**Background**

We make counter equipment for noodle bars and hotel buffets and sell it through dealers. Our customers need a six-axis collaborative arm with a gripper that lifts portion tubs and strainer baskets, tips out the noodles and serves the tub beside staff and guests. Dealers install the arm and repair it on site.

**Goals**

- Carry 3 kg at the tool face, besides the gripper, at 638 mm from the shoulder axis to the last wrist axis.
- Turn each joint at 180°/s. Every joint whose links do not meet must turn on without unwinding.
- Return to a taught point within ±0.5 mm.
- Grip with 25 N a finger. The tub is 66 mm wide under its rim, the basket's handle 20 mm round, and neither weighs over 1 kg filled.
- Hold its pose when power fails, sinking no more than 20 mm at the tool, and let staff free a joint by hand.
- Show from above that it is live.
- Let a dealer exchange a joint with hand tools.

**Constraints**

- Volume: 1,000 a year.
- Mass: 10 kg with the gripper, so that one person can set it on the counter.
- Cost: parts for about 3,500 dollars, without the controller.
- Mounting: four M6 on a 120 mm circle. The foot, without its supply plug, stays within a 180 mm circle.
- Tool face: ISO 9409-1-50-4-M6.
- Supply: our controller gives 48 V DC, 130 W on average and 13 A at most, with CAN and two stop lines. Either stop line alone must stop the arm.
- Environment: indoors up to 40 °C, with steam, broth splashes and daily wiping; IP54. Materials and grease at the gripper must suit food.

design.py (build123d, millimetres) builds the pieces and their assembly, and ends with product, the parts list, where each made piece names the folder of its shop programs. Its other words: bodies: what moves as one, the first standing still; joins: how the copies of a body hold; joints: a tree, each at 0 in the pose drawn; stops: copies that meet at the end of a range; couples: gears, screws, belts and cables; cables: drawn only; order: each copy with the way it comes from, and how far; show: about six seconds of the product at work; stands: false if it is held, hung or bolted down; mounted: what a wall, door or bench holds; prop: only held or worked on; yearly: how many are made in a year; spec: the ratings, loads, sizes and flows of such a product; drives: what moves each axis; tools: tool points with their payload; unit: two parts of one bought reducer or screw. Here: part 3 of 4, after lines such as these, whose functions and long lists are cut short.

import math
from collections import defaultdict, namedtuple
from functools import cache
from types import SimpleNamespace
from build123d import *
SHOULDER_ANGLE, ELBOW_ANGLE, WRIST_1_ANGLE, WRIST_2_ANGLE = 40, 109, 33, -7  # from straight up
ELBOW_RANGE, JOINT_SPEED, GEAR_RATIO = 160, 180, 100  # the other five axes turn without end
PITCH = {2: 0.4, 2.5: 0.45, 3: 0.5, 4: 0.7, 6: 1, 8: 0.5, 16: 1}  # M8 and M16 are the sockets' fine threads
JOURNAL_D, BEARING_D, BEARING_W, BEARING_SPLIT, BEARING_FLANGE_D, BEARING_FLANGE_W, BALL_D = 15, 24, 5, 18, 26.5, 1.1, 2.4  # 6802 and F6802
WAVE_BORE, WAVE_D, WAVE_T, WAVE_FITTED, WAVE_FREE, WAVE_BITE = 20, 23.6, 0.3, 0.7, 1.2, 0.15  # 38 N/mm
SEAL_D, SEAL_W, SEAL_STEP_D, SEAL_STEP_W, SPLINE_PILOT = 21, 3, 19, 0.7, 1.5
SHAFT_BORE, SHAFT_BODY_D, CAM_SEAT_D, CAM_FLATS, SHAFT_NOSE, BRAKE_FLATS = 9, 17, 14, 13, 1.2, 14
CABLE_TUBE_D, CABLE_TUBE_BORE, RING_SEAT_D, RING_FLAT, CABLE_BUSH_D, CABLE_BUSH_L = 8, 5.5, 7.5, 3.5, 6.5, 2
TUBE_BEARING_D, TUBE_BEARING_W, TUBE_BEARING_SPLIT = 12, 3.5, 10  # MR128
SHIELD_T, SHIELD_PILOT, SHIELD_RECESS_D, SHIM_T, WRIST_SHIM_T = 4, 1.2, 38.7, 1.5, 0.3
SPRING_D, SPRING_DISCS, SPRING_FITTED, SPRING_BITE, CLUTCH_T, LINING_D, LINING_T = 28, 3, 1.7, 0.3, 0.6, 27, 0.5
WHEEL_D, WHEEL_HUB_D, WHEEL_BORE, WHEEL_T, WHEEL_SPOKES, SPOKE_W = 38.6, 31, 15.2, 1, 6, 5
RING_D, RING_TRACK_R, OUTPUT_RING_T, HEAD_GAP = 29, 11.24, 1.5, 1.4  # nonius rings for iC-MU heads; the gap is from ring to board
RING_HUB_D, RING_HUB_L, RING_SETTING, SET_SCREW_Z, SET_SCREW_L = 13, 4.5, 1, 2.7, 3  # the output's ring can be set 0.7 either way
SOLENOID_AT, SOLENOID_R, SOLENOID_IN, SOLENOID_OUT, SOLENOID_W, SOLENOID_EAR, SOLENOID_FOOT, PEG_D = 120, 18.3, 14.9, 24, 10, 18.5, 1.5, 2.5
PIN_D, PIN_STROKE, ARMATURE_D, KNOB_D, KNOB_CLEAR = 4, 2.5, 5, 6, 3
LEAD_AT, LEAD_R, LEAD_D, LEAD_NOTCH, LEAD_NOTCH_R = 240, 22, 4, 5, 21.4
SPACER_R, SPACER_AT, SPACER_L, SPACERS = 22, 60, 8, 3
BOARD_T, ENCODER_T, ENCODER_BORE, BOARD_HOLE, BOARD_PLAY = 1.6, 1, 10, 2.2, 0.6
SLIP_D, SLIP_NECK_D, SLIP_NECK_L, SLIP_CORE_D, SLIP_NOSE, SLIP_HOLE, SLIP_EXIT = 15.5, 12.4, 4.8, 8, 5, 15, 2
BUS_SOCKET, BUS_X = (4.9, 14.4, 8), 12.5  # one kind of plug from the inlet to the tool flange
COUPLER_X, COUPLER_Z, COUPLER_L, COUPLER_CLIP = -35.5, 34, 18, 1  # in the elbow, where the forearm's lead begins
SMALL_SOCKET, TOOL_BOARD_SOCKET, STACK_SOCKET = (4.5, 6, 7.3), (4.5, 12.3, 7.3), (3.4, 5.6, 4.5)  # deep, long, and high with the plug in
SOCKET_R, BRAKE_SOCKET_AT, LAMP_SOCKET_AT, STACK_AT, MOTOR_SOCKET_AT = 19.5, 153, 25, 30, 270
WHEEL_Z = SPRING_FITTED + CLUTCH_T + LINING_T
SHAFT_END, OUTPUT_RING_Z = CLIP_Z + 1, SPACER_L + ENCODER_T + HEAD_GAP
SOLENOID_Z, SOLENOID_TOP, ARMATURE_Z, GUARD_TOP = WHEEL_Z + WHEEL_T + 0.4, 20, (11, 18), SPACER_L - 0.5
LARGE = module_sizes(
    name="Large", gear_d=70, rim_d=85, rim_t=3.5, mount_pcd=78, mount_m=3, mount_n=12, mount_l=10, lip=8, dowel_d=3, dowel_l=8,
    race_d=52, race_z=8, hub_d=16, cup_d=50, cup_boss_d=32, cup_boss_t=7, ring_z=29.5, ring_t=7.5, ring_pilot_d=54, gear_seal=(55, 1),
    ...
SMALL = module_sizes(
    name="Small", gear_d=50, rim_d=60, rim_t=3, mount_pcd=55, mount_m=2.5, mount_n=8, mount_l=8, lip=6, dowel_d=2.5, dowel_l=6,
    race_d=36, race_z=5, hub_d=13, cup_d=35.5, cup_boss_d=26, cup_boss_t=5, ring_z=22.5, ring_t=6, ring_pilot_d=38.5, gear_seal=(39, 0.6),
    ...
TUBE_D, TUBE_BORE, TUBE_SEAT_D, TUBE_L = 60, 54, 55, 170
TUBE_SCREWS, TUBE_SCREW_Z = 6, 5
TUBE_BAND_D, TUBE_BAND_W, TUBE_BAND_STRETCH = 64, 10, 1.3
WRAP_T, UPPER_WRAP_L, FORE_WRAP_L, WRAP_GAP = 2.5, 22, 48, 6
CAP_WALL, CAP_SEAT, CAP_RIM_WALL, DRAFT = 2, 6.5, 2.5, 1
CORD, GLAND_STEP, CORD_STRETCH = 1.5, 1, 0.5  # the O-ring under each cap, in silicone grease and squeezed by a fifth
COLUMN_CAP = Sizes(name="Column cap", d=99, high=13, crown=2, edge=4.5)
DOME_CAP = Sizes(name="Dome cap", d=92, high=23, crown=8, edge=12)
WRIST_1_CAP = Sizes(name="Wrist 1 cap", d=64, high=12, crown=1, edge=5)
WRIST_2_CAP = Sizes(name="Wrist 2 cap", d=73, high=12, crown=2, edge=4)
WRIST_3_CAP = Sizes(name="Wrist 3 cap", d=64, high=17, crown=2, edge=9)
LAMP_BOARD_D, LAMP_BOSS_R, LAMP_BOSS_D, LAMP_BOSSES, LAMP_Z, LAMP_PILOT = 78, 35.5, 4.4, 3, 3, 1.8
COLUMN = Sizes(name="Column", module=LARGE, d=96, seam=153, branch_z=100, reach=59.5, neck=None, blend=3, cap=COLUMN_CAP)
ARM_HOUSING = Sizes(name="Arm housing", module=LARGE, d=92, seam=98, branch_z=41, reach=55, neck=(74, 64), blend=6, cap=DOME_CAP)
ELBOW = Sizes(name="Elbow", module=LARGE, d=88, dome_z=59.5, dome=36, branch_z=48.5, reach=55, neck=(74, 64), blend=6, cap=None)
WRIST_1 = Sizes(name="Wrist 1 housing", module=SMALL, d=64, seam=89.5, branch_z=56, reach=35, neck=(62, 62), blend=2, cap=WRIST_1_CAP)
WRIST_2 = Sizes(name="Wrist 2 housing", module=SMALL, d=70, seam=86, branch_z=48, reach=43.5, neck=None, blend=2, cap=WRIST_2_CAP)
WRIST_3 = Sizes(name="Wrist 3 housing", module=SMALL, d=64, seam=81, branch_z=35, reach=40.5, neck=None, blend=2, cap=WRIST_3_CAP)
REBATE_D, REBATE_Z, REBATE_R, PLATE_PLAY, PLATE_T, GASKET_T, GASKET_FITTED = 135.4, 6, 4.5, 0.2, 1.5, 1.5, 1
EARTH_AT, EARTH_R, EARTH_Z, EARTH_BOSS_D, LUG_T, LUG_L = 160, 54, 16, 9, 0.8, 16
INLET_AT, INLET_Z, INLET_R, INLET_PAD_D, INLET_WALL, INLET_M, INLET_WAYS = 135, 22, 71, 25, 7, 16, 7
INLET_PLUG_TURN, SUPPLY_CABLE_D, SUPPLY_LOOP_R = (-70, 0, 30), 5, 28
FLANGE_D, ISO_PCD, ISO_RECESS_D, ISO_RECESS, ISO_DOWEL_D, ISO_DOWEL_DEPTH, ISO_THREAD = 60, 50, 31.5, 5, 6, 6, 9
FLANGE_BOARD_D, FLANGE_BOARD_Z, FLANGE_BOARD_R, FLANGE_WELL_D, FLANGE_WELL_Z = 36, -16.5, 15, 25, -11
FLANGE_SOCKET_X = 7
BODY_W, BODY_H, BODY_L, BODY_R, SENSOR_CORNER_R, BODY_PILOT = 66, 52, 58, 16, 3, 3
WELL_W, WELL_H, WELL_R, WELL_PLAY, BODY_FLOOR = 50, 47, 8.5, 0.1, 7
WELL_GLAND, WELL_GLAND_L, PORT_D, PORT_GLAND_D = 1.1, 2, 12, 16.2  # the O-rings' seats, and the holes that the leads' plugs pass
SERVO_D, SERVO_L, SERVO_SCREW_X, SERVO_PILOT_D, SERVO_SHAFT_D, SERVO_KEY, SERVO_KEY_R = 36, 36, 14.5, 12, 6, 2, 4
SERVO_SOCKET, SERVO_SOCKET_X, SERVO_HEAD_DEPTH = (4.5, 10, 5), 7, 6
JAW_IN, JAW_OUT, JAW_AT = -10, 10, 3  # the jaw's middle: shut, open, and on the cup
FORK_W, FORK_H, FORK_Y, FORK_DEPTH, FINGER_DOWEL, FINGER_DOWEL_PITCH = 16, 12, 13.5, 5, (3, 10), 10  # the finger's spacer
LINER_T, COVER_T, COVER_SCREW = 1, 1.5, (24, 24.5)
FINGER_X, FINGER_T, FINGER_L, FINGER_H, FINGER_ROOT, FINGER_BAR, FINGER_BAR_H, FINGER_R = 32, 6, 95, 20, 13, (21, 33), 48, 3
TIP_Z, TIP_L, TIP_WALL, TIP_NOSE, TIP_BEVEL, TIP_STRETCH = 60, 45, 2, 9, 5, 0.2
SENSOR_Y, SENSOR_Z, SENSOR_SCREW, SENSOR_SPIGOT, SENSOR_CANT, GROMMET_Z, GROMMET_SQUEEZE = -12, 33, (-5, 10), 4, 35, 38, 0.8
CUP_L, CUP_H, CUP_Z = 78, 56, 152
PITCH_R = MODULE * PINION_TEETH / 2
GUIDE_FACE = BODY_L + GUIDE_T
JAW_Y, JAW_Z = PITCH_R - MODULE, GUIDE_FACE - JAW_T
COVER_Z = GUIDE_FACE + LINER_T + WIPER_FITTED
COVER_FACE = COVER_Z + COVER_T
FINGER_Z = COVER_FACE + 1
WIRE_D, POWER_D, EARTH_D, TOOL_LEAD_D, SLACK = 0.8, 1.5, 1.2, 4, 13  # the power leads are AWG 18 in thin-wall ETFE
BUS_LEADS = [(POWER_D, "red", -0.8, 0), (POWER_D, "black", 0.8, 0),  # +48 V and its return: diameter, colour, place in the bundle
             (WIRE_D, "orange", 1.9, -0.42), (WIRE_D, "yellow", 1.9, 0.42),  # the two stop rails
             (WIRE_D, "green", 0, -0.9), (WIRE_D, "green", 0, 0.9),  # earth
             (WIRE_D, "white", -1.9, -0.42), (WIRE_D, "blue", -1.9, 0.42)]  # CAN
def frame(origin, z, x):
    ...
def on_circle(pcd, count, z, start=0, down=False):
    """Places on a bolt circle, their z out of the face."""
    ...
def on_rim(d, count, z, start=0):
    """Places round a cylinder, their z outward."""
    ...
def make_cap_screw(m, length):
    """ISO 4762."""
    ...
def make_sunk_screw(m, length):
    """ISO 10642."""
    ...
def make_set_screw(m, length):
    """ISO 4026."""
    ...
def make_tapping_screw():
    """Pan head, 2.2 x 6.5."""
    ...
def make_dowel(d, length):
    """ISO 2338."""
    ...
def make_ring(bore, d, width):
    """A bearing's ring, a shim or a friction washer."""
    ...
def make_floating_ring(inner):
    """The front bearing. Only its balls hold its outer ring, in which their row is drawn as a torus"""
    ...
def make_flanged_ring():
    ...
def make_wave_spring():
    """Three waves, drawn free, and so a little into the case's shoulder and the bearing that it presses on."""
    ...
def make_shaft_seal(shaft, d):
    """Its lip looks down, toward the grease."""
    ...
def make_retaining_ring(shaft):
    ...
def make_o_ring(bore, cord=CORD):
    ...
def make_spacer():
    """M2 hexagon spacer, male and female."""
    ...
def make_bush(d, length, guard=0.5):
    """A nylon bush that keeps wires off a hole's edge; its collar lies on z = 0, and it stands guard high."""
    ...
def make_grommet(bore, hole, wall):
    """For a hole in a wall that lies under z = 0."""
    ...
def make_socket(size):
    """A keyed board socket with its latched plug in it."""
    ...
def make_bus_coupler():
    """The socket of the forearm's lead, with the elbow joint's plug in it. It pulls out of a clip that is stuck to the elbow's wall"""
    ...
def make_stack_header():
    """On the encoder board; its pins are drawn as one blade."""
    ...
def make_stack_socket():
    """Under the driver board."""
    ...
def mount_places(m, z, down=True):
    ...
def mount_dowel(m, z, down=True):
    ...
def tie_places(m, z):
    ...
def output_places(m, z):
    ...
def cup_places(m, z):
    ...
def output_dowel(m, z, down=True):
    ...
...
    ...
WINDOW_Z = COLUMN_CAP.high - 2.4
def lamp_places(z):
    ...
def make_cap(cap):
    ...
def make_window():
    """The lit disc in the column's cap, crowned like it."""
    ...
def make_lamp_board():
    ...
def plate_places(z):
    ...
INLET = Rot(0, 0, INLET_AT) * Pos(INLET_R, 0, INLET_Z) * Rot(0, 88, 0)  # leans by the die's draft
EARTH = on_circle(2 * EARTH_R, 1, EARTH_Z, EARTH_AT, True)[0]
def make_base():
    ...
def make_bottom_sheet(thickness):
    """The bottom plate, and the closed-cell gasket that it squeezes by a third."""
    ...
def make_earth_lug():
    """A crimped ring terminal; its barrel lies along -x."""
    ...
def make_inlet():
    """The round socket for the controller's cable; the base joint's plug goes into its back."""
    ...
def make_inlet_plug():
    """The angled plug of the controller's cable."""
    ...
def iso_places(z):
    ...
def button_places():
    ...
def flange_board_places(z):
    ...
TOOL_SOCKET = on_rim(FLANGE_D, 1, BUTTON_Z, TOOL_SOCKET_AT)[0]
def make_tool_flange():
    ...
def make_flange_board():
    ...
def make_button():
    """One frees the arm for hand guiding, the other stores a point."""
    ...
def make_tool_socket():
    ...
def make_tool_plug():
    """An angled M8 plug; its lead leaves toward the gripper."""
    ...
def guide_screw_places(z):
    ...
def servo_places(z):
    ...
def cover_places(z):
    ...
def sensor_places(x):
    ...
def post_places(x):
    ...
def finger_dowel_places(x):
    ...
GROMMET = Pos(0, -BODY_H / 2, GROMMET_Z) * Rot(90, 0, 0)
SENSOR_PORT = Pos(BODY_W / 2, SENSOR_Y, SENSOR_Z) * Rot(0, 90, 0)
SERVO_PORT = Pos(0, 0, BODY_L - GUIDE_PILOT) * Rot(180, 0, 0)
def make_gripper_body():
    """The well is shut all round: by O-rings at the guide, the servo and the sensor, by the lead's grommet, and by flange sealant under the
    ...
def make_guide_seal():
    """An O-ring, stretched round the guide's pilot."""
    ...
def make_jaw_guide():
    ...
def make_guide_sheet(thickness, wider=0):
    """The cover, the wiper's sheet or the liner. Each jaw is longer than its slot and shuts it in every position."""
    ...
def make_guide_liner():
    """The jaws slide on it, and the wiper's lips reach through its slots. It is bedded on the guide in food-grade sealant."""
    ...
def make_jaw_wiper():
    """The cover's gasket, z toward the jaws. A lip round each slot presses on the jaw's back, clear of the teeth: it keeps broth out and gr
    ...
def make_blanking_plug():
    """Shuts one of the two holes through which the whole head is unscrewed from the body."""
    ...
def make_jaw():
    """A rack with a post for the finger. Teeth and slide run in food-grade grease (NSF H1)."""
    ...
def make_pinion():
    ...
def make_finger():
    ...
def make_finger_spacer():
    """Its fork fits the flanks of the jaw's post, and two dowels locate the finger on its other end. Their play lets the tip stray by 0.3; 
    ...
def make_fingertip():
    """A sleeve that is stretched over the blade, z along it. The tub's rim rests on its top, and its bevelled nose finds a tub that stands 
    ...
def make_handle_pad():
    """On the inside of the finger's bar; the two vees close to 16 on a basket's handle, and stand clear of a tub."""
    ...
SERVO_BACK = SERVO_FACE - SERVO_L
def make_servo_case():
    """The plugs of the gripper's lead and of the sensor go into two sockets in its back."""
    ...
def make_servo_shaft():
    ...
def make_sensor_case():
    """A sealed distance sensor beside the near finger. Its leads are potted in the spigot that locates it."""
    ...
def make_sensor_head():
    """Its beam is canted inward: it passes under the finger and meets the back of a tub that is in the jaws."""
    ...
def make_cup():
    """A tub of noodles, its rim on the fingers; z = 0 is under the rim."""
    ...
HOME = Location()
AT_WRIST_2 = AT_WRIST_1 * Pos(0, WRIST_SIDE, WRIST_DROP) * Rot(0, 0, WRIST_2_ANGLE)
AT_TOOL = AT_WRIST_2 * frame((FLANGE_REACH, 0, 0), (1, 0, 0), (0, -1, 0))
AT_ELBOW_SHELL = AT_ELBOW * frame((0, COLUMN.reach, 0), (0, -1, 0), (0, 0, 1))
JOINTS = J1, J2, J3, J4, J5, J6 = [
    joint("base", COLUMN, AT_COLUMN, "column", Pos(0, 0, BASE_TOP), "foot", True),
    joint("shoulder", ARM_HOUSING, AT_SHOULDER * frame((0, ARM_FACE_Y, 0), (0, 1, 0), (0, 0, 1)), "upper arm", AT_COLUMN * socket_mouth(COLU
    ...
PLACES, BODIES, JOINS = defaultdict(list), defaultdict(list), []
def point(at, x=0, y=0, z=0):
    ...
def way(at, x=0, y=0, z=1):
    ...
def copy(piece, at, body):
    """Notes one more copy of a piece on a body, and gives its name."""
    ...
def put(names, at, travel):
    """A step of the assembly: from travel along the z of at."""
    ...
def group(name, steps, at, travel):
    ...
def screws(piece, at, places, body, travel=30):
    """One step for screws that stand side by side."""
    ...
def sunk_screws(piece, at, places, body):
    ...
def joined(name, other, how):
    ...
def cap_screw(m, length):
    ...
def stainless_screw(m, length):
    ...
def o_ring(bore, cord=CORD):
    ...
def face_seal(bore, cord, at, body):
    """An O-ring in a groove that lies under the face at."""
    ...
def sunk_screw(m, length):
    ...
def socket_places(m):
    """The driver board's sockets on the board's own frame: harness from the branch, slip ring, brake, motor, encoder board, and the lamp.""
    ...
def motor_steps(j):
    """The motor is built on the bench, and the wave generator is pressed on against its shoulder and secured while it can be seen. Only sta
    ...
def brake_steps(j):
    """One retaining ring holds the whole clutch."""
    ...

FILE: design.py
def board_steps(j, tube):
    """Encoder board, the output's ring on its feeler, driver board, and last the slip ring, its crimped leads first: they are pushed into their plug here, on the bench."""
    m, at, fixed, turning = j.m, j.at, j.link, j.output_link
    back, heads_at, board_at = (at * Pos(0, 0, z) for z in (m.back_z, m.back_z + SPACER_L, m.board_z))
    heads, board = copy("Encoder board", heads_at, fixed), copy(f"{m.name} driver board", board_at, fixed)
    header = joined(copy("Stack header", heads_at * on_circle(2 * SOCKET_R, 1, ENCODER_T, STACK_AT)[0], fixed), heads, "solder")
    kinds = dict(side="Bus socket", bore="Bus socket", motor=f"{m.name} motor socket", stack="Stack socket")
    sockets = {key: joined(copy(kinds.get(key, "Small socket"), board_at * place, fixed), board, "solder") for key, place in socket_places(m).items()}
    under, grommet = sockets.pop("stack"), copy("Slip ring grommet", board_at * Pos(0, 0, BOARD_T), fixed)
    slip_ring = [joined(copy(f"{m.name} slip ring case", at * Pos(0, 0, m.slip_z), fixed), grommet, "press"),
                 joined(copy(f"{m.name} slip ring rotor", j.out * Pos(0, 0, m.slip_z), turning), tube, "press")]
    output_ring = [{"put": [copy("Output encoder ring", j.out * Pos(0, 0, m.back_z), turning)]},
                   screws(f"Set screw M2x{SET_SCREW_L}", j.out, on_rim(2 * (RING_FLAT + SET_SCREW_L), 1, m.back_z + OUTPUT_RING_Z + SET_SCREW_Z), turning)]
    return [screws("Spacer", back, spacer_places(0), fixed), *group(f"{j.name} encoder", [{"put": [heads]}, put(header, at, 10)], at, 30),
            *group(f"{j.name} output ring", output_ring, at, 25), screws("Spacer", heads_at, spacer_places(ENCODER_T), fixed),
            *group(f"{j.name} driver", [{"put": [board]}, put(list(sockets.values()), at, 10), put(under, at, -10), put(grommet, at, 10)], at, 25),
            screws(cap_screw(2, 5), board_at, spacer_places(BOARD_T), fixed), put(slip_ring, at, 25)]


def module_steps(j):
    """The module is stacked on its output bearing, and comes apart the same way. An O-ring on each side of the circular spline keeps the gear's grease in.
    Both faces of the inner ring, where cup and flange are screwed on, get a bead of anaerobic flange sealant round the bore and round every hole."""
    m, at, out, fixed, turning = j.m, j.at, j.out, j.link, j.output_link
    own = lambda piece, place, body: copy(f"{m.name} {piece}", place, body)
    j.race, inner = own("outer race", at, fixed), own("inner race", out, turning)
    j.flexspline, spline, j.flange = own("flexspline", out, turning), own("circular spline", at, fixed), own("output flange", out, turning)
    tube, mouth = joined(own("cable tube", out, turning), j.flange, "press"), out * Pos(0, 0, m.recess_z) * Rot(180, 0, 0)
    dowels = lambda place, places, seat, body: [joined(copy(f"Dowel {m.dowel_d}x{m.dowel_l}", place * p * Pos(0, 0, -m.dowel_l / 2), body), seat, "press") for p in places]
    key = joined(copy(f"Dowel {m.key_d}x{m.key_l}", out * key_place(m) * Pos(0, 0, m.mouth_z + key_depth(m) - m.key_l), turning), j.flange, "press")
    output = [{"put": [j.flange]}, put(tube, at, 30), put(key, at, -15), put(joined(copy("Cable bush", mouth, turning), j.flange, "press"), mouth, 15)]
    return [
        {"put": [j.race, inner]},
        put(dowels(out, output_dowel(m, m.output_face, False), inner, turning), at, -20),
        put(dowels(out, gear_dowels(m.cup_pcd, m.race_z), inner, turning) + dowels(at, gear_dowels(m.tie_pcd, m.ring_z), j.race, fixed), at, 35),
        *group(f"{j.name} output", output, at, -110), screws(cap_screw(m.out_m, m.out_l), out, output_places(m, m.recess_z), turning),
        put(face_seal(*m.gear_seal, at * Pos(0, 0, m.ring_z) * Rot(180, 0, 0), fixed), at, 75),
        put([j.flexspline, spline], at, 95), screws(cap_screw(m.out_m, m.cup_l), out, cup_places(m, m.recess_z), turning, 40),
        put(face_seal(*m.gear_seal, at * Pos(0, 0, m.case_z), fixed), at, 75),
        *group(f"{j.name} motor", motor_steps(j), at, 75), screws(cap_screw(m.tie_m, m.tie_l), at, tie_places(m, m.back_z), fixed, 70),
        put(joined(own("lead bush", at * on_circle(2 * LEAD_R, 1, m.back_z, LEAD_AT)[0], fixed), j.shield, "press"), at, 15),
        *brake_steps(j), *board_steps(j, tube),
    ]

def housing_steps(j):
    """The finished module goes into its housing from the output side."""
    m = j.m
    j.shell = copy(j.housing.name, j.at, j.link)
    dowel = joined(copy(f"Dowel {m.dowel_d}x{m.dowel_l}", j.at * mount_dowel(m, -m.rim_t - 0.5, False)[0], j.link), j.shell, "press")
    return [{"put": [j.shell]}, put(dowel, j.at, -15), *group(f"{j.name} module", module_steps(j), j.at, -130),
            screws(cap_screw(m.mount_m, m.mount_l), j.at, mount_places(m, -m.rim_t), j.link)]


def socket_steps(j, host):
    """Once the spigot is home: the clamp, and over it the band, which has waited on the housing."""
    m, turns = j.m, [j.out * Rot(0, 0, angle) for angle in (0, 180)]
    halves = [copy(f"{m.name} clamp half", at, j.output_link) for at in turns]
    JOINS.extend([half, other, "clamp"] for half in halves for other in (j.flange, host))
    seat = clamp_place(m, 1, m.clamp_seat)
    return [*[put(half, at * seat, 50) for half, at in zip(halves, turns)], *[screws(cap_screw(m.clamp_m, m.clamp_l), at, [seat], j.output_link) for at in turns],
            {"put": [joined(copy(f"{m.name} band", j.out, j.output_link), host, "press")], "in_place": "threaded"}]


def tube_end_steps(at, z, tube, neck, body, band="Tube band"):
    """A tube is bonded on its neck, so that it has no play, and screwed. The band has waited on the tube."""
    joined(tube, neck, "glue")
    return [*sunk_screws(sunk_screw(3, 8), at, tube_screw_places(TUBE_D, z), body),
            {"put": [joined(copy(band, at * Pos(0, 0, z - TUBE_BAND_W / 2), body), tube, "press")], "in_place": "threaded"}]


def cap_steps(j):
    cap, at = j.housing.cap, j.at * Pos(0, 0, j.housing.seam)
    name, seal = copy(cap.name, at, j.link), copy(o_ring(o_ring_bore(cap)), at * Pos(0, 0, CAP_SEAT - CORD / 2), j.link)
    if cap is COLUMN_CAP:
        board_at = at * Pos(0, 0, LAMP_Z - BOARD_T)
        board = copy("Lamp board", board_at, j.link)
        steps = group("lamp cap", [{"put": [name]}, put(joined(copy("Window", at * Pos(0, 0, WINDOW_Z), j.link), name, "glue"), at, 10), put(board, at, -15),
                                   put(joined(copy("Small socket", board_at * Rot(180, 0, 0), j.link), board, "solder"), at, -10),
                                   screws("Tapping screw", board_at, lamp_places(0), j.link, 15)], at, 30)
    else:
        steps = [put(name, at, 30)]
    return [put(joined(seal, j.shell, "press"), at, 25)] + steps + sunk_screws(sunk_screw(2, 5), at, cap_screw_places(cap.d, 0), j.link)


def base_steps():
    return [{"put": [copy("Base", HOME, "foot")]}, put(copy("Inlet", INLET, "foot"), INLET, 25),
            put(copy("Earth lug", EARTH, "foot"), EARTH, 25), screws(cap_screw(4, 6), EARTH, [Pos(0, 0, LUG_T)], "foot")]


def bottom_steps():
    """The base is shut when the first joint is plugged in."""
    plate_at = Pos(0, 0, REBATE_Z - GASKET_FITTED - PLATE_T)
    plate = copy("Bottom plate", plate_at, "foot")
    gasket = joined(copy("Base gasket", plate_at * Pos(0, 0, PLATE_T), "foot"), plate, "glue")
    return [*group("bottom", [{"put": [plate]}, put(gasket, HOME, 10)], HOME, -15), screws(cap_screw(3, 8), plate_at, plate_places(0), "foot")]


FLANGE_BOARD_AT = AT_TOOL * Pos(0, 0, FLANGE_BOARD_Z) * Rot(180, 0, 0)
FLANGE_SOCKETS = dict(bus=Pos(-FLANGE_SOCKET_X, 0, BOARD_T), tool=Pos(FLANGE_SOCKET_X, 0, BOARD_T))


def flange_steps():
    flange, board = copy("Tool flange", AT_TOOL, "tool"), copy("Flange board", FLANGE_BOARD_AT, "tool")
    sockets = [joined(copy(piece, FLANGE_BOARD_AT * FLANGE_SOCKETS[key], "tool"), board, "solder") for key, piece in (("bus", "Bus socket"), ("tool", "Tool board socket"))]
    return [{"put": [flange]}, *group("flange board", [{"put": [board]}, put(sockets, AT_TOOL, -10)], AT_TOOL, -40),
            screws(cap_screw(2, 5), AT_TOOL, flange_board_places(FLANGE_BOARD_Z - BOARD_T), "tool", 40),
            *[put(joined(copy("Button", AT_TOOL * p, "tool"), flange, "glue"), AT_TOOL * p, 20) for p in button_places()],
            put(copy("Tool socket", AT_TOOL * TOOL_SOCKET, "tool"), AT_TOOL * TOOL_SOCKET, 20)]


def head_steps(jaws_at):
    """Guide, servo, jaws and cover are built on the bench."""
    at, pinion_at = AT_TOOL, AT_TOOL * Rot(0, 0, 90 - math.degrees(JAW_AT / PITCH_R))
    guide, shaft = copy("Jaw guide", at, "tool"), copy("Servo shaft", pinion_at, "pinion")
    return [{"put": [guide]}, put(joined(copy("Guide seal", at * Pos(0, 0, BODY_L - WELL_GLAND_L / 2), "tool"), guide, "press"), at, -10),
            put(face_seal(SERVO_PILOT_D, CORD, at * SERVO_PORT, "tool"), at, -10), put([copy("Servo case", at, "tool"), shaft], at, -20),
            screws(stainless_screw(3, 12), at, servo_places(GUIDE_FACE - SERVO_HEAD_DEPTH), "tool"),
            put(joined(copy("Pinion", pinion_at * Pos(0, 0, JAW_Z + 0.5), "pinion"), shaft, "glue"), at, 15),
            put([copy("Jaw", place, jaw) for jaw, place in jaws_at.items()], at, 15), put(copy("Guide liner", at * Pos(0, 0, GUIDE_FACE), "tool"), at, 25),
            put(copy("Jaw wiper", at * Pos(0, 0, COVER_Z) * Rot(180, 0, 0), "tool"), at, 25), put(copy("Guide cover", at * Pos(0, 0, COVER_Z), "tool"), at, 25),
            screws(stainless_screw(2.5, 8), at, cover_places(COVER_FACE), "tool")]


def finger_steps(jaw, place):
    finger_at, pad_at = (place * frame((x, 0, FINGER_Z + z), (-1, 0, 0), (0, 0, 1)) for x, z in ((FINGER_X + FINGER_T, 0), (FINGER_X, sum(FINGER_BAR) / 2)))
    finger, spacer, (d, length) = copy("Finger", finger_at, jaw), copy("Finger spacer", place, jaw), FINGER_DOWEL
    tip, pad = copy("Fingertip", place * Pos(FINGER_X + FINGER_T / 2, 0, FINGER_Z + TIP_Z), jaw), copy("Handle pad", pad_at, jaw)
    dowels = [joined(copy(f"Stainless dowel {d}x{length}", place * p, jaw), spacer, "press") for p in finger_dowel_places(FINGER_X + FINGER_T - length)]
    dressed = [{"put": [finger]}, put(joined(tip, finger, "glue"), place, 45), put(joined(pad, finger, "glue"), pad_at, 10)]
    return [*group(f"{jaw} spacer", [{"put": [spacer]}, put(dowels, finger_at, -15)], finger_at, -15), {"group": f"{jaw} finger", "steps": dressed},
            {"put": [f"@{jaw} finger"], "path": [way(place, FINGER_T + 2, 0, 0), way(place, 0, 0, 30)]},
            screws(stainless_screw(3, 40), place, post_places(FINGER_X + FINGER_T), jaw, 45)]


def gripper_steps():
    """The sensor and the tool lead go in while the well is open, each with its plug first. Both are plugged into the servo as the head is held over the well."""
    at, port = AT_TOOL, AT_TOOL * SENSOR_PORT
    body, jaws_at = copy("Gripper body", at, "tool"), {f"jaw {k + 1}": at * Rot(0, 0, 180 * k) * Pos(JAW_AT, 0, 0) for k in range(2)}
    dowel = copy("Dowel 6x10", at * Pos(ISO_PCD / 2, 0, -ISO_DOWEL_DEPTH), "tool")  # m6 in the flange's H7 hole; the body shuts it in
    return [put(dowel, at, 15), put(body, at, 20), screws(stainless_screw(6, 14), at, iso_places(BODY_FLOOR), "tool", 70),
            put(face_seal(PORT_D, CORD, port, "tool"), port, 10), put([copy("Sensor case", at, "tool"), copy("Sensor head", at, "tool")], port, 20),
            screws(stainless_screw(3, 16), at, sensor_places(BODY_W / 2 + 10), "tool"), put(copy("Grommet", at * GROMMET, "tool"), at * GROMMET, 10),
            put(joined(copy("Tool plug", at * TOOL_SOCKET, "tool"), "Tool socket-1", "press"), at * TOOL_SOCKET, 15),  # the plug latches
            *group("gripper head", head_steps(jaws_at), at, 55), screws(stainless_screw(4, 12), at, guide_screw_places(GUIDE_FACE - 4.5), "tool"),
            put([joined(copy("Blanking plug", at * p, "tool"), "Guide cover-1", "press") for p in guide_screw_places(COVER_FACE)], at, 10),
            *[step for jaw, place in jaws_at.items() for step in finger_steps(jaw, place)]]


def assembly_order():
    """From the base outward; the caps go on before the gripper, when the harnesses are plugged in."""
    upper_at, fore_at, far = J2.at * branch_end(ARM_HOUSING), AT_ELBOW_SHELL * branch_end(ELBOW), TUBE_L - TUBE_SCREW_Z
    steps = [{"group": "foot", "steps": base_steps()}, {"put": ["@foot"]}]
    steps += group("column", housing_steps(J1), J1.at, 30) + socket_steps(J1, "Base-1") + bottom_steps()
    steps += group("shoulder", housing_steps(J2), J2.at, 30) + socket_steps(J2, J1.shell)
    upper = copy("Arm tube", upper_at, "upper arm")
    steps += [put(upper, upper_at, 30), *tube_end_steps(upper_at, TUBE_SCREW_Z, upper, J2.shell, "upper arm")]
    steps += group("elbow", housing_steps(J3), upper_at, 30) + tube_end_steps(upper_at, far, upper, J3.shell, "upper arm")
    elbow, fore = copy("Elbow", AT_ELBOW_SHELL, "forearm"), copy("Arm tube", fore_at, "forearm")
    coupler = joined(copy("Bus coupler", AT_ELBOW_SHELL, "forearm"), elbow, "glue")
    steps += group("wired elbow", [{"put": [elbow]}, put(coupler, fore_at, 120)], J3.at, -30)
    steps += [*socket_steps(J3, elbow), put(fore, fore_at, 30), *tube_end_steps(fore_at, TUBE_SCREW_Z, fore, elbow, "forearm")]
    steps += group("wrist 1", housing_steps(J4), fore_at, 30) + tube_end_steps(fore_at, far, fore, J4.shell, "forearm", "White tube band")
    steps += group("wrist 2", housing_steps(J5), J4.at, -30) + socket_steps(J4, J5.shell)
    steps += group("wrist 3", housing_steps(J6), J5.at, -30) + socket_steps(J5, J6.shell)
    steps += group("tool flange", flange_steps(), J6.at, -30) + socket_steps(J6, "Tool flange-1")
    steps += [step for j in JOINTS for step in cap_steps(j)] + gripper_steps()
    wraps = [joined(copy("Upper arm wrap", upper_at * Pos(0, 0, TUBE_BAND_W + WRAP_GAP), "upper arm"), upper, "tie"),
             joined(copy("Forearm wrap", fore_at * Pos(0, 0, TUBE_L - TUBE_BAND_W - WRAP_GAP - FORE_WRAP_L), "forearm"), fore, "tie")]
    cup_at = AT_TOOL * frame((0, FINGER_H / 2 + TIP_WALL, CUP_Z), (0, 1, 0), (1, 0, 0))
    plug = joined(copy("Inlet plug", INLET, "foot"), "Inlet-1", "press")  # the plug latches
    return steps + [{"put": wraps, "in_place": "wound"}, put(plug, INLET, 20), put(copy("Cup", cup_at, "tool"), cup_at, 70)]


# ======================================== Wiring ========================================


def cable(d, finish, corners, bend):
    """A cable along corners (body, point), each corner rounded to the bend's radius."""
    stops = [(body, Vector(*p)) for body, p in corners]
    legs = [(b - a).normalized() for (_, a), (_, b) in zip(stops, stops[1:])]
    through = [(*stops[0], legs[0])]
    for (body, at), into, out in zip(stops[1:], legs, legs[1:]):
        back = bend * math.tan(math.radians(into.get_angle(out)) / 2)
        through += [(body, at - into * back, into), (body, at + out * back, out)] if back > 0.05 else [(body, at, out)]
    through.append((*stops[-1], legs[-1]))
    kept = [t for t, before in zip(through, [None, *through]) if not before or (t[1] - before[1]).length > 0.2]
    return {"d": d, "finish": finish, "through": [[body, [round(v, 3) for v in at], [round(v, 4) for v in along]] for body, at, along in kept]}


def loom(leads, corners, across):
    """Leads (diameter, colour, place in the bundle) along corners (body, point); at the first corner the bundle's width runs across."""
    points = [Vector(*p) for _, p in corners]
    legs, out = [(b - a).normalized() for a, b in zip(points, points[1:])], []
    for d, colour, aside, above in leads:
        offset = Vector(*across) * aside + legs[0].cross(Vector(*across)) * above
        run = [points[0] + offset]
        for at, into, on in zip(points[1:], legs, legs[1:] + legs[-1:]):
            offset -= into * offset.dot(into + on) / into.dot(into + on)
            run.append(at + offset)
        out.append(cable(d, f"{colour} plastic", [(body, tuple(p)) for (body, _), p in zip(corners, run)], 3.15 * d))
    return out


def bundle(d, colours, corners, across, rows=1):
    """Leads of one size, side by side in rows."""
    wide, pitch = math.ceil(len(colours) / rows), 1.05 * d
    leads = [(d, colour, (place - (min(wide, len(colours) - row * wide) - 1) / 2) * pitch, (row - (rows - 1) / 2) * pitch)
             for k, colour in enumerate(colours) for row, place in [divmod(k, wide)]]
    return loom(leads, corners, across)


def plug_z(m, socket):
    return m.board_z + BOARD_T + socket[2]


def along(body, at, points):
    return [(body, point(at, *p)) for p in points]


def bore_run(j):
    """From the slip ring's rotor through the cable tube, and out of the output's mouth; all of it turns with the output."""
    return along(j.output_link, j.out, [(0, 0, j.m.slip_z - SLIP_NOSE)])


def slip_ring_run(j):
    """From the side of the slip ring's case down into the driver board's socket."""
    top = j.m.slip_z + j.m.slip_l - SLIP_EXIT
    return along(j.link, j.at, [(-SLIP_D / 2, 0, top), (-BUS_X, 0, top), (-BUS_X, 0, plug_z(j.m, BUS_SOCKET))])


def side_run(j):
    """From the board's other socket over its flat, along the module and out of the branch, with a bight so that a joint can be drawn apart and unplugged."""
    h, m = j.housing, j.m
    plug, edge, z = plug_z(m, BUS_SOCKET), m.flat_x + 2.5, h.branch_z
    top = h.seam - SLACK if h is COLUMN else plug + 5
    if h is COLUMN:
        turns = [(edge + 4, top), (edge + 4, z - SLACK - 6), (edge + 14, z - SLACK - 6), (edge + 14, z)]
    elif h.neck:
        turns = [(edge, top), (edge, z + SLACK), (h.reach + 8, z + SLACK), (h.reach + 8, z)]
    else:
        turns = [(edge, top), (edge, z + 8), (h.reach - 13.5, z + 2), (h.reach - 13.5, z - SLACK), (h.reach - 4, z - SLACK), (h.reach - 4, z)]
    return along(j.link, j.at, [(x, 0, z) for x, z in [(BUS_X, plug), (BUS_X, top), *turns]])


def bus_runs():
    """Inlet, six driver boards and the flange board in one chain, with the same eight leads and the same plug throughout. Each module brings its own lead
    out of its output, and its plug is passed along the next module's flat, from the open branch to the open cap. Each arm tube has a lead of its own:
    the upper arm's has two plugs; the forearm's is laid in the elbow on the bench and hangs out of the neck, and the tube is slid over it."""
    inlet = along("foot", INLET, [(0, 0, -12), (0, 0, -INLET_R + 25)]) + along("foot", HOME, [(5, -5, 25), (5, -5, 45), (0, 0, 60)])
    bight, top = [(0, 0), (24, 0), (24, 24), (-24, 24), (COUPLER_X, 0)], COUPLER_Z + COUPLER_L
    elbow = along("forearm", AT_ELBOW_SHELL, [(COUPLER_X, 0, COUPLER_Z), *[(x, y, COUPLER_Z - SLACK) for x, y in bight[::-1]]])
    forearm = along("forearm", AT_ELBOW_SHELL, [(10, 0, ELBOW.branch_z), (-15, 0, top + 2 * SLACK), (COUPLER_X, 0, top + 8), (COUPLER_X, 0, top)])
    loop = [(-FLANGE_SOCKET_X, 0), (-FLANGE_SOCKET_X, -11), (11, -11), (11, 11), (0, 11), (0, 0)]
    flange = along("tool", FLANGE_BOARD_AT, [(*loop[0], BOARD_T + BUS_SOCKET[2]), *[(x, y, 17.5) for x, y in loop]])
    return [(inlet + bore_run(J1), INLET), (side_run(J1) + bore_run(J2), J1.at), (side_run(J2) + side_run(J3)[::-1], J2.at), (elbow + bore_run(J3), AT_ELBOW_SHELL),
            (side_run(J4) + forearm, J4.at), (side_run(J5) + bore_run(J4), J5.at), (side_run(J6) + bore_run(J5), J6.at), (flange + bore_run(J6), FLANGE_BOARD_AT),
            *[(slip_ring_run(j), j.at) for j in JOINTS]]


def harnesses():
    earth = along("foot", EARTH, [(-LUG_L, 0, 1.7), (-LUG_L - 12, 0, 1.7)]) + along("foot", INLET, [(4, 0, -26), (4, 0, -12)])
    return [*[lead for run, at in bus_runs() for lead in loom(BUS_LEADS, run, way(at, 0, 1, 0))], cable(EARTH_D, "green plastic", earth, 4)]


def module_leads(j):
    """Three phases from the winding through their guard and round to the top of the board, and the solenoid's two leads."""
    m, board_at = j.m, j.at * Pos(0, 0, j.m.board_z)
    at, winding, sockets = j.at * Rot(0, 0, LEAD_AT), m.stack_z + m.stack + m.winding, socket_places(m)
    plug, (deep, _, high) = board_at * sockets["motor"], m.motor_socket
    if m is LARGE:  # an angled socket, its mouth at the board's notch
        out, low = phase_way(m)[0] - SOCKET_R + 0.6, -BOARD_T - SPACER_L / 2 - 0.5
        phases = along(j.link, at, [(LEAD_R, 0, winding), (LEAD_R, 0, m.board_z + BOARD_T + low)]) + along(j.link, plug, [(out, 0, low), (out, 0, high / 2 + 0.5), (deep / 2, 0, high / 2 + 0.5)])
    else:
        rise = [(m.stator_d / 2 - 1.2, 0, winding - 2), (LEAD_R, 0, winding + 0.5), (LEAD_R, 0, plug_z(m, m.motor_socket) + 4)]
        phases = along(j.link, at, rise) + along(j.link, plug, [(0, 0, high + 4), (0, 0, high)])
    coil, plug, top = j.at * Rot(0, 0, SOLENOID_AT) * Pos(SOLENOID_OUT - 1.5, SOLENOID_W / 2 - 1.5, 0), board_at * sockets["brake"], plug_z(m, SMALL_SOCKET) + 3.2
    brake = along(j.link, coil, [(0, 0, m.back_z + SOLENOID_TOP), (0, 0, top)]) + along(j.link, plug, [(0, 0, SMALL_SOCKET[2] + 3.2), (0, 0, SMALL_SOCKET[2])])
    return bundle(m.phase_d, ["yellow", "brown", "blue"], phases, way(at, 0, 1, 0), 2) + bundle(WIRE_D, ["orange", "black"], brake, way(coil, 1, 0, 0))


def lamp_leads():
    plug, top = J1.at * Pos(0, 0, LARGE.board_z) * socket_places(LARGE)["lamp"], COLUMN.seam + LAMP_Z - BOARD_T - SMALL_SOCKET[2]
    run = along("column", plug, [(0, 0, SMALL_SOCKET[2]), (0, 0, 25)]) + along("column", J1.at, [(-25, 0, top - 22), (-25, 0, top - 10), (0, 0, top - 10), (0, 0, top)])
    return bundle(WIRE_D, ["red", "black"], run, way(plug, 0, 1, 0))


def supply_cable():
    """It loops up behind the base and goes down through the counter to the controller."""
    tail = INLET * Pos(0, 0, 17.5) * Rot(*INLET_PLUG_TURN)
    corners = [point(tail, z=18), point(tail, z=52), (-108, 45, 98), (-40, 95, 92), (10, 120, 40), (10, 120, SUPPLY_CABLE_D)]
    return cable(SUPPLY_CABLE_D, "white plastic", [("foot", p) for p in corners], SUPPLY_LOOP_R)


def tool_leads():
    """Buttons and M8 socket to the flange board; the gripper's lead; and its cores and the sensor's, long enough to lift the head off, to the servo's back."""
    socket, plug, out = FLANGE_BOARD_AT * FLANGE_SOCKETS["tool"], AT_TOOL * TOOL_SOCKET, []
    for place, y, ways in (*zip(button_places(), (-1.5, -4), (2, 2)), (TOOL_SOCKET, 3, 5)):
        run = along("tool", AT_TOOL * place, [(0, 0, -10), (0, 0, -13.5)]) + along("tool", socket, [(0, y, TOOL_BOARD_SOCKET[2] + 5), (0, y, TOOL_BOARD_SOCKET[2])])
        out += bundle(WIRE_D, ["grey"] * ways, run, way(AT_TOOL * place, 0, 1, 0))
    low, inside, beside, under, plugs = -BODY_H / 2 - 17, -WELL_H / 2 + 0.5, -SERVO_D / 2 - 2, BODY_FLOOR + 2, SERVO_BACK - SERVO_SOCKET[2]
    lead = along("tool", plug, [(-14, 0, 9.5), (-24, 0, 9.5)]) + along("tool", AT_TOOL, [(6, low, 16), (0, low, GROMMET_Z), (0, inside, GROMMET_Z)])
    cores = [(0, inside, GROMMET_Z), (0, beside, GROMMET_Z), (0, beside, under), (-SERVO_SOCKET_X, -10, under), (-SERVO_SOCKET_X, 0, under), (-SERVO_SOCKET_X, 0, plugs)]
    sensor = [(BODY_W / 2 - SENSOR_SPIGOT, SENSOR_Y, SENSOR_Z), (-beside, SENSOR_Y, SENSOR_Z), (-beside, 0, SENSOR_Z - 12), (-beside, 0, under), (SERVO_SOCKET_X, 0, under), (SERVO_SOCKET_X, 0, plugs)]
    return [*out, cable(TOOL_LEAD_D, "white plastic", lead, 13.5), *bundle(WIRE_D, ["brown", "blue", "black", "white", "grey"], along("tool", AT_TOOL, cores), way(AT_TOOL, 1, 0, 0), 2),
            *bundle(WIRE_D, ["brown", "blue", "black"], along("tool", AT_TOOL, sensor), way(AT_TOOL, 0, 1, 0), 2)]


# ======================================== Assembly ========================================

ORDER = assembly_order()


def copies(piece, shape):
    return [at * shape for at in PLACES[piece]]


if __name__ == "__main__":
    assembly = Compound(children=[
        *copies("Base", make_base()),  # Base
        *copies("Bottom plate", make_bottom_sheet(PLATE_T)),  # Bottom plate
        *copies("Base gasket", make_bottom_sheet(GASKET_T)),  # Base gasket
        *copies("Earth lug", make_earth_lug()),  # Earth lug
        *copies("Column", make_housing(COLUMN)),  # Column
        *copies("Arm housing", make_housing(ARM_HOUSING)),  # Arm housing
        *copies("Arm tube", make_arm_tube()),  # Arm tube
        *copies("Tube band", make_tube_band()),  # Tube band
        *copies("Elbow", make_housing(ELBOW)),  # Elbow
        *copies("Wrist 1 housing", make_housing(WRIST_1)),  # Wrist 1 housing
        *copies("White tube band", make_tube_band()),  # White tube band
        *copies("Wrist 2 housing", make_housing(WRIST_2)),  # Wrist 2 housing
        *copies("Wrist 3 housing", make_housing(WRIST_3)),  # Wrist 3 housing
        *copies("Column cap", make_cap(COLUMN_CAP)),  # Column cap
        *copies("Window", make_window()),  # Window
        *copies("Dome cap", make_cap(DOME_CAP)),  # Dome cap
        *copies("Wrist 1 cap", make_cap(WRIST_1_CAP)),  # Wrist 1 cap
        *copies("Wrist 2 cap", make_cap(WRIST_2_CAP)),  # Wrist 2 cap
        *copies("Wrist 3 cap", make_cap(WRIST_3_CAP)),  # Wrist 3 cap
        *copies("Large outer race", make_outer_race(LARGE)),  # Large outer race
        *copies("Large inner race", make_inner_race(LARGE)),  # Large inner race
        *copies("Large flexspline", make_flexspline(LARGE)),  # Large flexspline
        *copies("Large circular spline", make_circular_spline(LARGE)),  # Large circular spline
        *copies("Large wave generator", make_wave_generator(LARGE)),  # Large wave generator
        *copies("Large output flange", make_output_flange(LARGE)),  # Large output flange
        *copies("Large motor case", make_motor_case(LARGE)),  # Large motor case
        *copies("Large end shield", make_end_shield(LARGE)),  # Large end shield
        *copies("Large rotor shaft", make_rotor_shaft(LARGE)),  # Large rotor shaft
        *copies("Large stator", make_stator(LARGE)),  # Large stator
        *copies("Large rotor", make_rotor(LARGE)),  # Large rotor
        *copies("Large cable tube", make_cable_tube(LARGE)),  # Large cable tube
        *copies("Large brake spring", make_brake_spring(LARGE)),  # Large brake spring
        *copies("Large band", make_band(LARGE)),  # Large band
        *copies("Large clamp half", make_clamp_half(LARGE)),  # Large clamp half
        *copies("Large lead bush", make_bush(LEAD_D, LARGE.lead_bush_l, GUARD_TOP)),  # Large lead bush
        *copies("Large driver board", make_driver_board(LARGE)),  # Large driver board
        *copies("Large motor socket", make_socket(LARGE.motor_socket)),  # Large motor socket
        *copies("Large slip ring case", make_slip_ring_case(LARGE)),  # Large slip ring case
        *copies("Large slip ring rotor", make_slip_ring_rotor(LARGE)),  # Large slip ring rotor
        *copies("Small outer race", make_outer_race(SMALL)),  # Small outer race
        *copies("Small inner race", make_inner_race(SMALL)),  # Small inner race
        *copies("Small flexspline", make_flexspline(SMALL)),  # Small flexspline
        *copies("Small circular spline", make_circular_spline(SMALL)),  # Small circular spline
        *copies("Small wave generator", make_wave_generator(SMALL)),  # Small wave generator
        *copies("Small output flange", make_output_flange(SMALL)),  # Small output flange
        *copies("Small motor case", make_motor_case(SMALL)),  # Small motor case
        *copies("Small end shield", make_end_shield(SMALL)),  # Small end shield
        *copies("Small rotor shaft", make_rotor_shaft(SMALL)),  # Small rotor shaft
        *copies("Small stator", make_stator(SMALL)),  # Small stator
        *copies("Small rotor", make_rotor(SMALL)),  # Small rotor
        *copies("Small cable tube", make_cable_tube(SMALL)),  # Small cable tube
        *copies("Small brake spring", make_brake_spring(SMALL)),  # Small brake spring
        *copies("Small band", make_band(SMALL)),  # Small band
        *copies("Small clamp half", make_clamp_half(SMALL)),  # Small clamp half
        *copies("Small lead bush", make_bush(LEAD_D, SMALL.lead_bush_l, GUARD_TOP)),  # Small lead bush
        *copies("Small driver board", make_driver_board(SMALL)),  # Small driver board
        *copies("Small motor socket", make_socket(SMALL.motor_socket)),  # Small motor socket
        *copies("Small slip ring case", make_slip_ring_case(SMALL)),  # Small slip ring case
        *copies("Small slip ring rotor", make_slip_ring_rotor(SMALL)),  # Small slip ring rotor
        *copies("Inlet", make_inlet()),  # Inlet
        *copies("Bus socket", make_socket(BUS_SOCKET)),  # Bus socket
        *copies("Bus coupler", make_bus_coupler()),  # Bus coupler
        *copies("Bearing outer ring", make_floating_ring(inner=False)),  # Bearing outer ring
        *copies("Bearing inner ring", make_floating_ring(inner=True)),  # Bearing inner ring
        *copies("Flanged outer ring", make_flanged_ring()),  # Flanged outer ring
        *copies("Flanged bearing inner ring", make_ring(JOURNAL_D, BEARING_SPLIT - 0.1, BEARING_W)),  # Flanged bearing inner ring
        *copies("Bearing retainer", make_bearing_retainer()),  # Bearing retainer
        *copies("Tube bearing outer ring", make_ring(TUBE_BEARING_SPLIT + 0.2, TUBE_BEARING_D, TUBE_BEARING_W)),  # Tube bearing outer ring
        *copies("Tube bearing inner ring", make_ring(CABLE_TUBE_D, TUBE_BEARING_SPLIT - 0.1, TUBE_BEARING_W)),  # Tube bearing inner ring
        *copies("Wave spring", make_wave_spring()),  # Wave spring
        *copies("Shaft seal", make_shaft_seal(JOURNAL_D, SEAL_D)),  # Shaft seal
        *copies("Tube seal", make_shaft_seal(CABLE_TUBE_D, TUBE_BEARING_D)),  # Tube seal
        *copies("Cam retaining ring", make_retaining_ring(CAM_SEAT_D)),  # Cam retaining ring
        *copies("Retaining ring", make_retaining_ring(JOURNAL_D)),  # Retaining ring
        *copies("Shim", make_ring(JOURNAL_D + 0.1, BEARING_SPLIT, SHIM_T)),  # Shim
        *copies("Wrist shim", make_ring(JOURNAL_D + 0.1, BEARING_SPLIT, WRIST_SHIM_T)),  # Wrist shim
        *copies("Clutch plate", make_clutch_plate()),  # Clutch plate

        *copies("Brake lining", make_ring(WHEEL_BORE, LINING_D, LINING_T)),  # Brake lining
        *copies("Brake wheel", make_brake_wheel()),  # Brake wheel
        *copies("Brake solenoid", make_solenoid()),  # Brake solenoid
        *copies("Brake pin", make_brake_pin()),  # Brake pin
        *copies("Motor encoder ring", make_motor_ring()),  # Motor encoder ring
        *copies("Output encoder ring", make_output_ring()),  # Output encoder ring
        *copies("Encoder board", make_encoder_board()),  # Encoder board
        *copies("Stack header", make_stack_header()),  # Stack header
        *copies("Stack socket", make_stack_socket()),  # Stack socket
        *copies("Small socket", make_socket(SMALL_SOCKET)),  # Small socket
        *copies("Spacer", make_spacer()),  # Spacer
        *copies("Slip ring grommet", make_grommet(SLIP_NECK_D - 0.3, SLIP_HOLE, BOARD_T)),  # Slip ring grommet
        *copies("Cable bush", make_bush(CABLE_BUSH_D, CABLE_BUSH_L)),  # Cable bush
        *copies("Tool flange", make_tool_flange()),  # Tool flange
        *copies("Flange board", make_flange_board()),  # Flange board
        *copies("Tool board socket", make_socket(TOOL_BOARD_SOCKET)),  # Tool board socket
        *copies("Button", make_button()),  # Button
        *copies("Tool socket", make_tool_socket()),  # Tool socket
        *copies("Lamp board", make_lamp_board()),  # Lamp board
        *copies("Tapping screw", make_tapping_screw()),  # Tapping screw
        *copies("Gripper body", make_gripper_body()),  # Gripper body
        *copies("Servo shaft", make_servo_shaft()),  # Servo shaft
        *copies("Jaw guide", make_jaw_guide()),  # Jaw guide
        *copies("Servo case", make_servo_case()),  # Servo case
        *copies("Pinion", make_pinion()),  # Pinion
        *copies("Jaw", make_jaw()),  # Jaw
        *copies("Guide liner", make_guide_liner()),  # Guide liner
        *copies("Jaw wiper", make_jaw_wiper()),  # Jaw wiper
        *copies("Guide seal", make_guide_seal()),  # Guide seal
        *copies("Guide cover", make_guide_sheet(COVER_T)),  # Guide cover
        *copies("Blanking plug", make_blanking_plug()),  # Blanking plug
        *copies("Grommet", make_grommet(TOOL_LEAD_D, PORT_D + GROMMET_SQUEEZE, (BODY_H - WELL_H) / 2)),  # Grommet
        *copies("Finger spacer", make_finger_spacer()),  # Finger spacer
        *copies("Finger", make_finger()),  # Finger
        *copies("Fingertip", make_fingertip()),  # Fingertip
        *copies("Handle pad", make_handle_pad()),  # Handle pad
        *copies("Sensor case", make_sensor_case()),  # Sensor case
        *copies("Sensor head", make_sensor_head()),  # Sensor head
        *copies("Tool plug", make_tool_plug()),  # Tool plug
        *copies("Upper arm wrap", make_wrap(UPPER_WRAP_L)),  # Upper arm wrap
        *copies("Forearm wrap", make_wrap(FORE_WRAP_L)),  # Forearm wrap
        *copies("Inlet plug", make_inlet_plug()),  # Inlet plug
        *copies("Cup", make_cup()),  # Cup
        *copies("Dowel 2x6", make_dowel(2, 6)),  # Dowel 2x6
        *copies("Dowel 2.5x6", make_dowel(2.5, 6)),  # Dowel 2.5x6
        *copies("Dowel 3x8", make_dowel(3, 8)),  # Dowel 3x8
        *copies("Dowel 6x10", make_dowel(6, 10)),  # Dowel 6x10
        *copies("Stainless dowel 3x10", make_dowel(*FINGER_DOWEL)),  # Stainless dowel 3x10
        *copies("O-ring 12x1.5", make_o_ring(PORT_D)),  # O-ring 12x1.5
        *copies("O-ring 39x0.6", make_o_ring(*SMALL.gear_seal)),  # O-ring 39x0.6
        *copies("O-ring 55x1", make_o_ring(*LARGE.gear_seal)),  # O-ring 55x1
        *copies("O-ring 57x1.5", make_o_ring(57)),  # O-ring 57x1.5
        *copies("O-ring 66x1.5", make_o_ring(66)),  # O-ring 66x1.5
        *copies("O-ring 85x1.5", make_o_ring(85)),  # O-ring 85x1.5
        *copies("O-ring 92x1.5", make_o_ring(92)),  # O-ring 92x1.5
        *copies("Screw M2x5", make_cap_screw(2, 5)),  # Screw M2x5
        *copies("Screw M2.5x8", make_cap_screw(2.5, 8)),  # Screw M2.5x8
        *copies("Screw M2.5x12", make_cap_screw(2.5, 12)),  # Screw M2.5x12
        *copies("Screw M2.5x45", make_cap_screw(2.5, 45)),  # Screw M2.5x45
        *copies("Screw M3x8", make_cap_screw(3, 8)),  # Screw M3x8
        *copies("Screw M3x10", make_cap_screw(3, 10)),  # Screw M3x10
        *copies("Screw M3x16", make_cap_screw(3, 16)),  # Screw M3x16
        *copies("Screw M3x55", make_cap_screw(3, 55)),  # Screw M3x55
        *copies("Screw M4x6", make_cap_screw(4, 6)),  # Screw M4x6
        *copies("Screw M4x12", make_cap_screw(4, 12)),  # Screw M4x12
        *copies("Screw M4x25", make_cap_screw(4, 25)),  # Screw M4x25
        *copies("Set screw M2x3", make_set_screw(2, SET_SCREW_L)),  # Set screw M2x3
        *copies("Stainless screw M2.5x8", make_cap_screw(2.5, 8)),  # Stainless screw M2.5x8
        *copies("Stainless screw M3x12", make_cap_screw(3, 12)),  # Stainless screw M3x12
        *copies("Stainless screw M3x16", make_cap_screw(3, 16)),  # Stainless screw M3x16
        *copies("Stainless screw M3x40", make_cap_screw(3, 40)),  # Stainless screw M3x40
        *copies("Stainless screw M4x12", make_cap_screw(4, 12)),  # Stainless screw M4x12
        *copies("Stainless screw M6x14", make_cap_screw(6, 14)),  # Stainless screw M6x14
        *copies("Sunk screw M2x5", make_sunk_screw(2, 5)),  # Sunk screw M2x5
        *copies("Sunk screw M3x8", make_sunk_screw(3, 8)),  # Sunk screw M3x8
    ])


# ======================================== Product ========================================

WHITE, GREY = "#f1efea", "#8b8b88"


def made(name, material, finish, folder=None):
    return {name: {"folder": folder or name.lower().replace(" ", "_"), "material": material, "finish": finish}}


def bought(name, sold_as, material, finish, grams, *threads, **flags):
    listed = [t for holes in threads for t in thread_list(holes)]
    return {name: {"bought": sold_as, "material": material, "finish": finish, "grams": grams, **({"threads": listed} if listed else {}), **flags}}


def thread_list(holes):
    if isinstance(holes, dict):
        return [holes]
    return [{"male": False, "d": holes.d, "pitch": PITCH[holes.d], "from": point(p), "to": point(p, z=-holes.depth)} for p in holes.places]


def stud(d, length):
    return {"male": True, "d": d, "pitch": PITCH[d], "from": [0, 0, 0], "to": [0, 0, -length]}


def module_pieces(m, size, motor, motor_socket, grams):
    n, steel = m.name, "bearing steel 100Cr6"
    race = f"sealed crossed roller bearing, flanged, {m.hub_d} x {m.rim_d}, for a size {size} gear"
    gear = f"strain wave reducer, cup set, size {size}, {GEAR_RATIO}:1, {m.rated} Nm rated, {m.peak} Nm peak"
    spring = f"stack of {SPRING_DISCS} disc springs {SPRING_D} x {WHEEL_BORE} x {m.spring_t} in series, {SPRING_DISCS * m.spring_free:g} free, {m.spring_n} N at {SPRING_FITTED - m.spring_z:g}"
    slip_ring = f"capsule slip ring {SLIP_D} x {m.slip_l}, 2 power rings of {m.slip_amps} A with fibre brushes and 6 gold rings of 2 A, 240 V, with crimped leads {m.slip_lead} long"
    return {
        **bought(f"{n} outer race", race, steel, "steel", grams[0], outer_race_threads(m)), **bought(f"{n} inner race", race, steel, "steel", grams[1], inner_race_threads(m)),
        **bought(f"{n} flexspline", gear, "alloy steel 42CrMo4", "steel", grams[2], cup_threads(m)), **bought(f"{n} circular spline", gear, "ductile iron", "blackened steel", grams[3]),
        **bought(f"{n} wave generator", gear, steel, "steel", grams[4]),
        **bought(f"{n} stator", motor, "copper", "copper", grams[5]), **bought(f"{n} rotor", motor, "steel C45", "blackened steel", grams[6]),
        **made(f"{n} output flange", "aluminium 7075-T6", "aluminium"), **made(f"{n} cable tube", "stainless steel 420", "stainless steel"),
        **made(f"{n} motor case", "aluminium 6061-T6", "aluminium"), **made(f"{n} end shield", "aluminium 6061-T6", "aluminium"),
        **made(f"{n} rotor shaft", "stainless steel 420", "stainless steel"),
        **made(f"{n} clamp half", "aluminium 7075-T6", "aluminium"), **made(f"{n} driver board", "FR4", "green plastic"),
        **bought(f"{n} motor socket", f"keyed socket with latching plug, 3 ways, {motor_socket}", "PA6-GF30 V0", "#e8e0c8 plastic", grams[7]),
        **bought(f"{n} slip ring case", slip_ring, "PC", "black plastic", grams[8]), **bought(f"{n} slip ring rotor", slip_ring, "PC", "black plastic", grams[9]),
        **bought(f"{n} lead bush", f"nylon cable bush with a guard sleeve, for a {LEAD_D} mm hole, {m.lead_bush_l + GUARD_TOP:g} long", "PA6", "black plastic", 0.1),
        **bought(f"{n} brake spring", spring, "spring steel", "blackened steel", round(3.4 * SPRING_DISCS * m.spring_t, 1), flexible=True),
    }


def fastener_pieces():
    """What steam and wash water reach is A4 stainless."""
    plain = {"Screw": "ISO4762", "Set screw": "ISO4026", "Dowel": "ISO2338", "O-ring": "ORING"}
    stainless = {"Stainless screw": "ISO4762", "Sunk screw": "ISO10642", "Stainless dowel": "ISO2338"}
    standard, a4 = plain | stainless, {"material": "stainless steel 316", "finish": "stainless steel"}
    return {name: {"bought": f"{standard[kind]} {size}", **(a4 if kind in stainless else {})}
            for name in PLACES for kind, _, size in [name.rpartition(" ")] if kind in standard}


def axis_joint(j):
    """On their slip rings the axes turn without end; only the elbow's links would meet."""
    parent, child = (j.output_link, j.link) if j.parent_is_output else (j.link, j.output_link)
    axis = {"base": [0, 0, 1], "wrist 2": way(AT_WRIST_2), "wrist 3": way(AT_TOOL)}.get(j.name, [0, -1, 0])
    limits = {"range": [-ELBOW_RANGE - ELBOW_ANGLE, ELBOW_RANGE - ELBOW_ANGLE]} if j is J3 else {}
    return [{"name": j.name, "type": "hinge", "on": parent, "moves": child, "at": point(j.at), "axis": axis, **limits},
            {"name": j.rotor, "type": "hinge", "on": j.link, "moves": j.rotor, "at": point(j.at), "axis": axis},
            {"name": j.clutch, "type": "hinge", "on": j.rotor, "moves": j.clutch, "at": point(j.at, z=j.m.back_z + WHEEL_Z), "axis": axis, "holds_by": [j.lining, j.wheel]},
            {"name": j.brake, "type": "slide", "on": j.link, "moves": j.brake, "at": point(j.at * Rot(0, 0, SOLENOID_AT), SOLENOID_R, 0, j.m.back_z + ARMATURE_Z[0]),
             "axis": way(j.at, z=-1), "range": [0, PIN_STROKE], "holds_by": [j.solenoid, j.pin]}]


MM_A_DEGREE = math.radians(PITCH_R)
SOLENOID = f"pin brake solenoid, spring return, hardened pin, 48 V 2 W, {PIN_STROKE} mm stroke"
SERVO = "servo gearmotor with driver, encoder, power-off brake and sealed shaft, 24 V 12 W, 1 Nm, 60 rpm"
SENSOR = "sealed laser distance sensor 24 V, with a canted head"
BUS_WAYS = "2 power contacts of 15 A and 6 signal contacts of 2 A"
REAR_BEARING, TUBE_BEARING = "flanged ball bearing F6802-2RS, 15 x 24 x 5", "ball bearing MR128-2RS, 8 x 12 x 3.5"

product = {
    "name": "Six-axis collaborative arm with gripper",
    "yearly": 1000,
    "pieces": {
        **{k: v for h in (COLUMN, ARM_HOUSING, ELBOW, WRIST_1, WRIST_2, WRIST_3) for k, v in made(h.name, "aluminium A356", f"{WHITE} paint").items()},
        **{k: v for c in (COLUMN_CAP, DOME_CAP, WRIST_1_CAP, WRIST_2_CAP, WRIST_3_CAP) for k, v in made(c.name, "PBT-GF30", f"{WHITE} plastic").items()},
        **made("Base", "aluminium A356", f"{WHITE} paint"),
        **made("Bottom plate", "aluminium 5052-H32", f"{WHITE} paint"),
        **made("Arm tube", "aluminium 6063-T6", f"{WHITE} paint"),
        **made("Window", "PC", "#aebfd2 plastic"),
        **made("Large band", "rubber NBR", f"{GREY} plastic"),
        **made("Small band", "rubber NBR", f"{WHITE} plastic"),
        **made("Tube band", "rubber NBR", f"{GREY} plastic"),
        **made("White tube band", "rubber NBR", f"{WHITE} plastic", "tube_band"),
        **module_pieces(LARGE, 20, "frameless servo motor 55 x 26, 48 V 245 W, 0.78 Nm rated, 1.6 Nm peak", "angled, 3 mm pitch, 13 A", (345, 160, 53, 105, 90, 250, 64, 2, 5, 4)),
        **module_pieces(SMALL, 14, "frameless servo motor 38 x 10, 48 V 47 W, 0.15 Nm rated, 0.55 Nm peak", "2 mm pitch, 4.7 A", (150, 50, 26, 40, 30, 56, 16, 1, 4, 3)),
        **made("Brake wheel", "spring steel", "blackened steel"),
        **made("Clutch plate", "stainless spring steel 301", "stainless steel"),
        **made("Bearing retainer", "stainless spring steel 301", "stainless steel"),
        **made("Encoder board", "FR4", "green plastic"),
        **made("Lamp board", "FR4", "green plastic"),
        **made("Flange board", "FR4", "green plastic"),
        "Bearing outer ring": {"bought": "BEARING 6802"},
        "Bearing inner ring": {"bought": "BEARING 6802"},
        **bought("Flanged outer ring", REAR_BEARING, "bearing steel 100Cr6", "steel", 5.5), **bought("Flanged bearing inner ring", REAR_BEARING, "bearing steel 100Cr6", "steel", 2.5),
        **bought("Tube bearing outer ring", TUBE_BEARING, "bearing steel 100Cr6", "steel", 0.6), **bought("Tube bearing inner ring", TUBE_BEARING, "bearing steel 100Cr6", "steel", 0.4),
        **bought("Wave spring", f"wave spring washer for a {BEARING_D} mm bearing, {WAVE_FREE} free, 19 N at {WAVE_FITTED}", "spring steel", "blackened steel", 0.2, flexible=True),
        **bought("Shaft seal", "radial shaft seal 15 x 21 x 3", "rubber NBR", "black rubber", 1),
        **bought("Tube seal", "radial shaft seal 8 x 12 x 3", "rubber NBR", "black rubber", 0.3),
        **bought("Shim", f"shim ring {JOURNAL_D} x {BEARING_SPLIT} x {SHIM_T}", "spring steel", "steel", 0.9),
        **bought("Wrist shim", f"shim ring {JOURNAL_D} x {BEARING_SPLIT} x {WRIST_SHIM_T}", "spring steel", "steel", 0.2),
        **bought("Brake lining", f"dry friction washer {LINING_D} x {WHEEL_BORE} x {LINING_T}, friction 0.35", "phenolic laminate", "#5a4632 plastic", 0.3),
        **bought("Motor encoder ring", f"axial nonius magnet ring, 32 pole pairs, {RING_D} across, on a steel carrier with two flats", "steel C45", "blackened steel", 8),
        **bought("Output encoder ring", f"axial nonius magnet ring, 32 pole pairs, {RING_D} across, on a steel hub that is tapped for a set screw", "steel C45", "blackened steel", 8, RING_THREAD),
        **bought("Brake solenoid", SOLENOID, "mild steel S235", "#2f5f9a paint", 9),
        **bought("Brake pin", SOLENOID, "hardened shaft steel", "steel", 2.5),
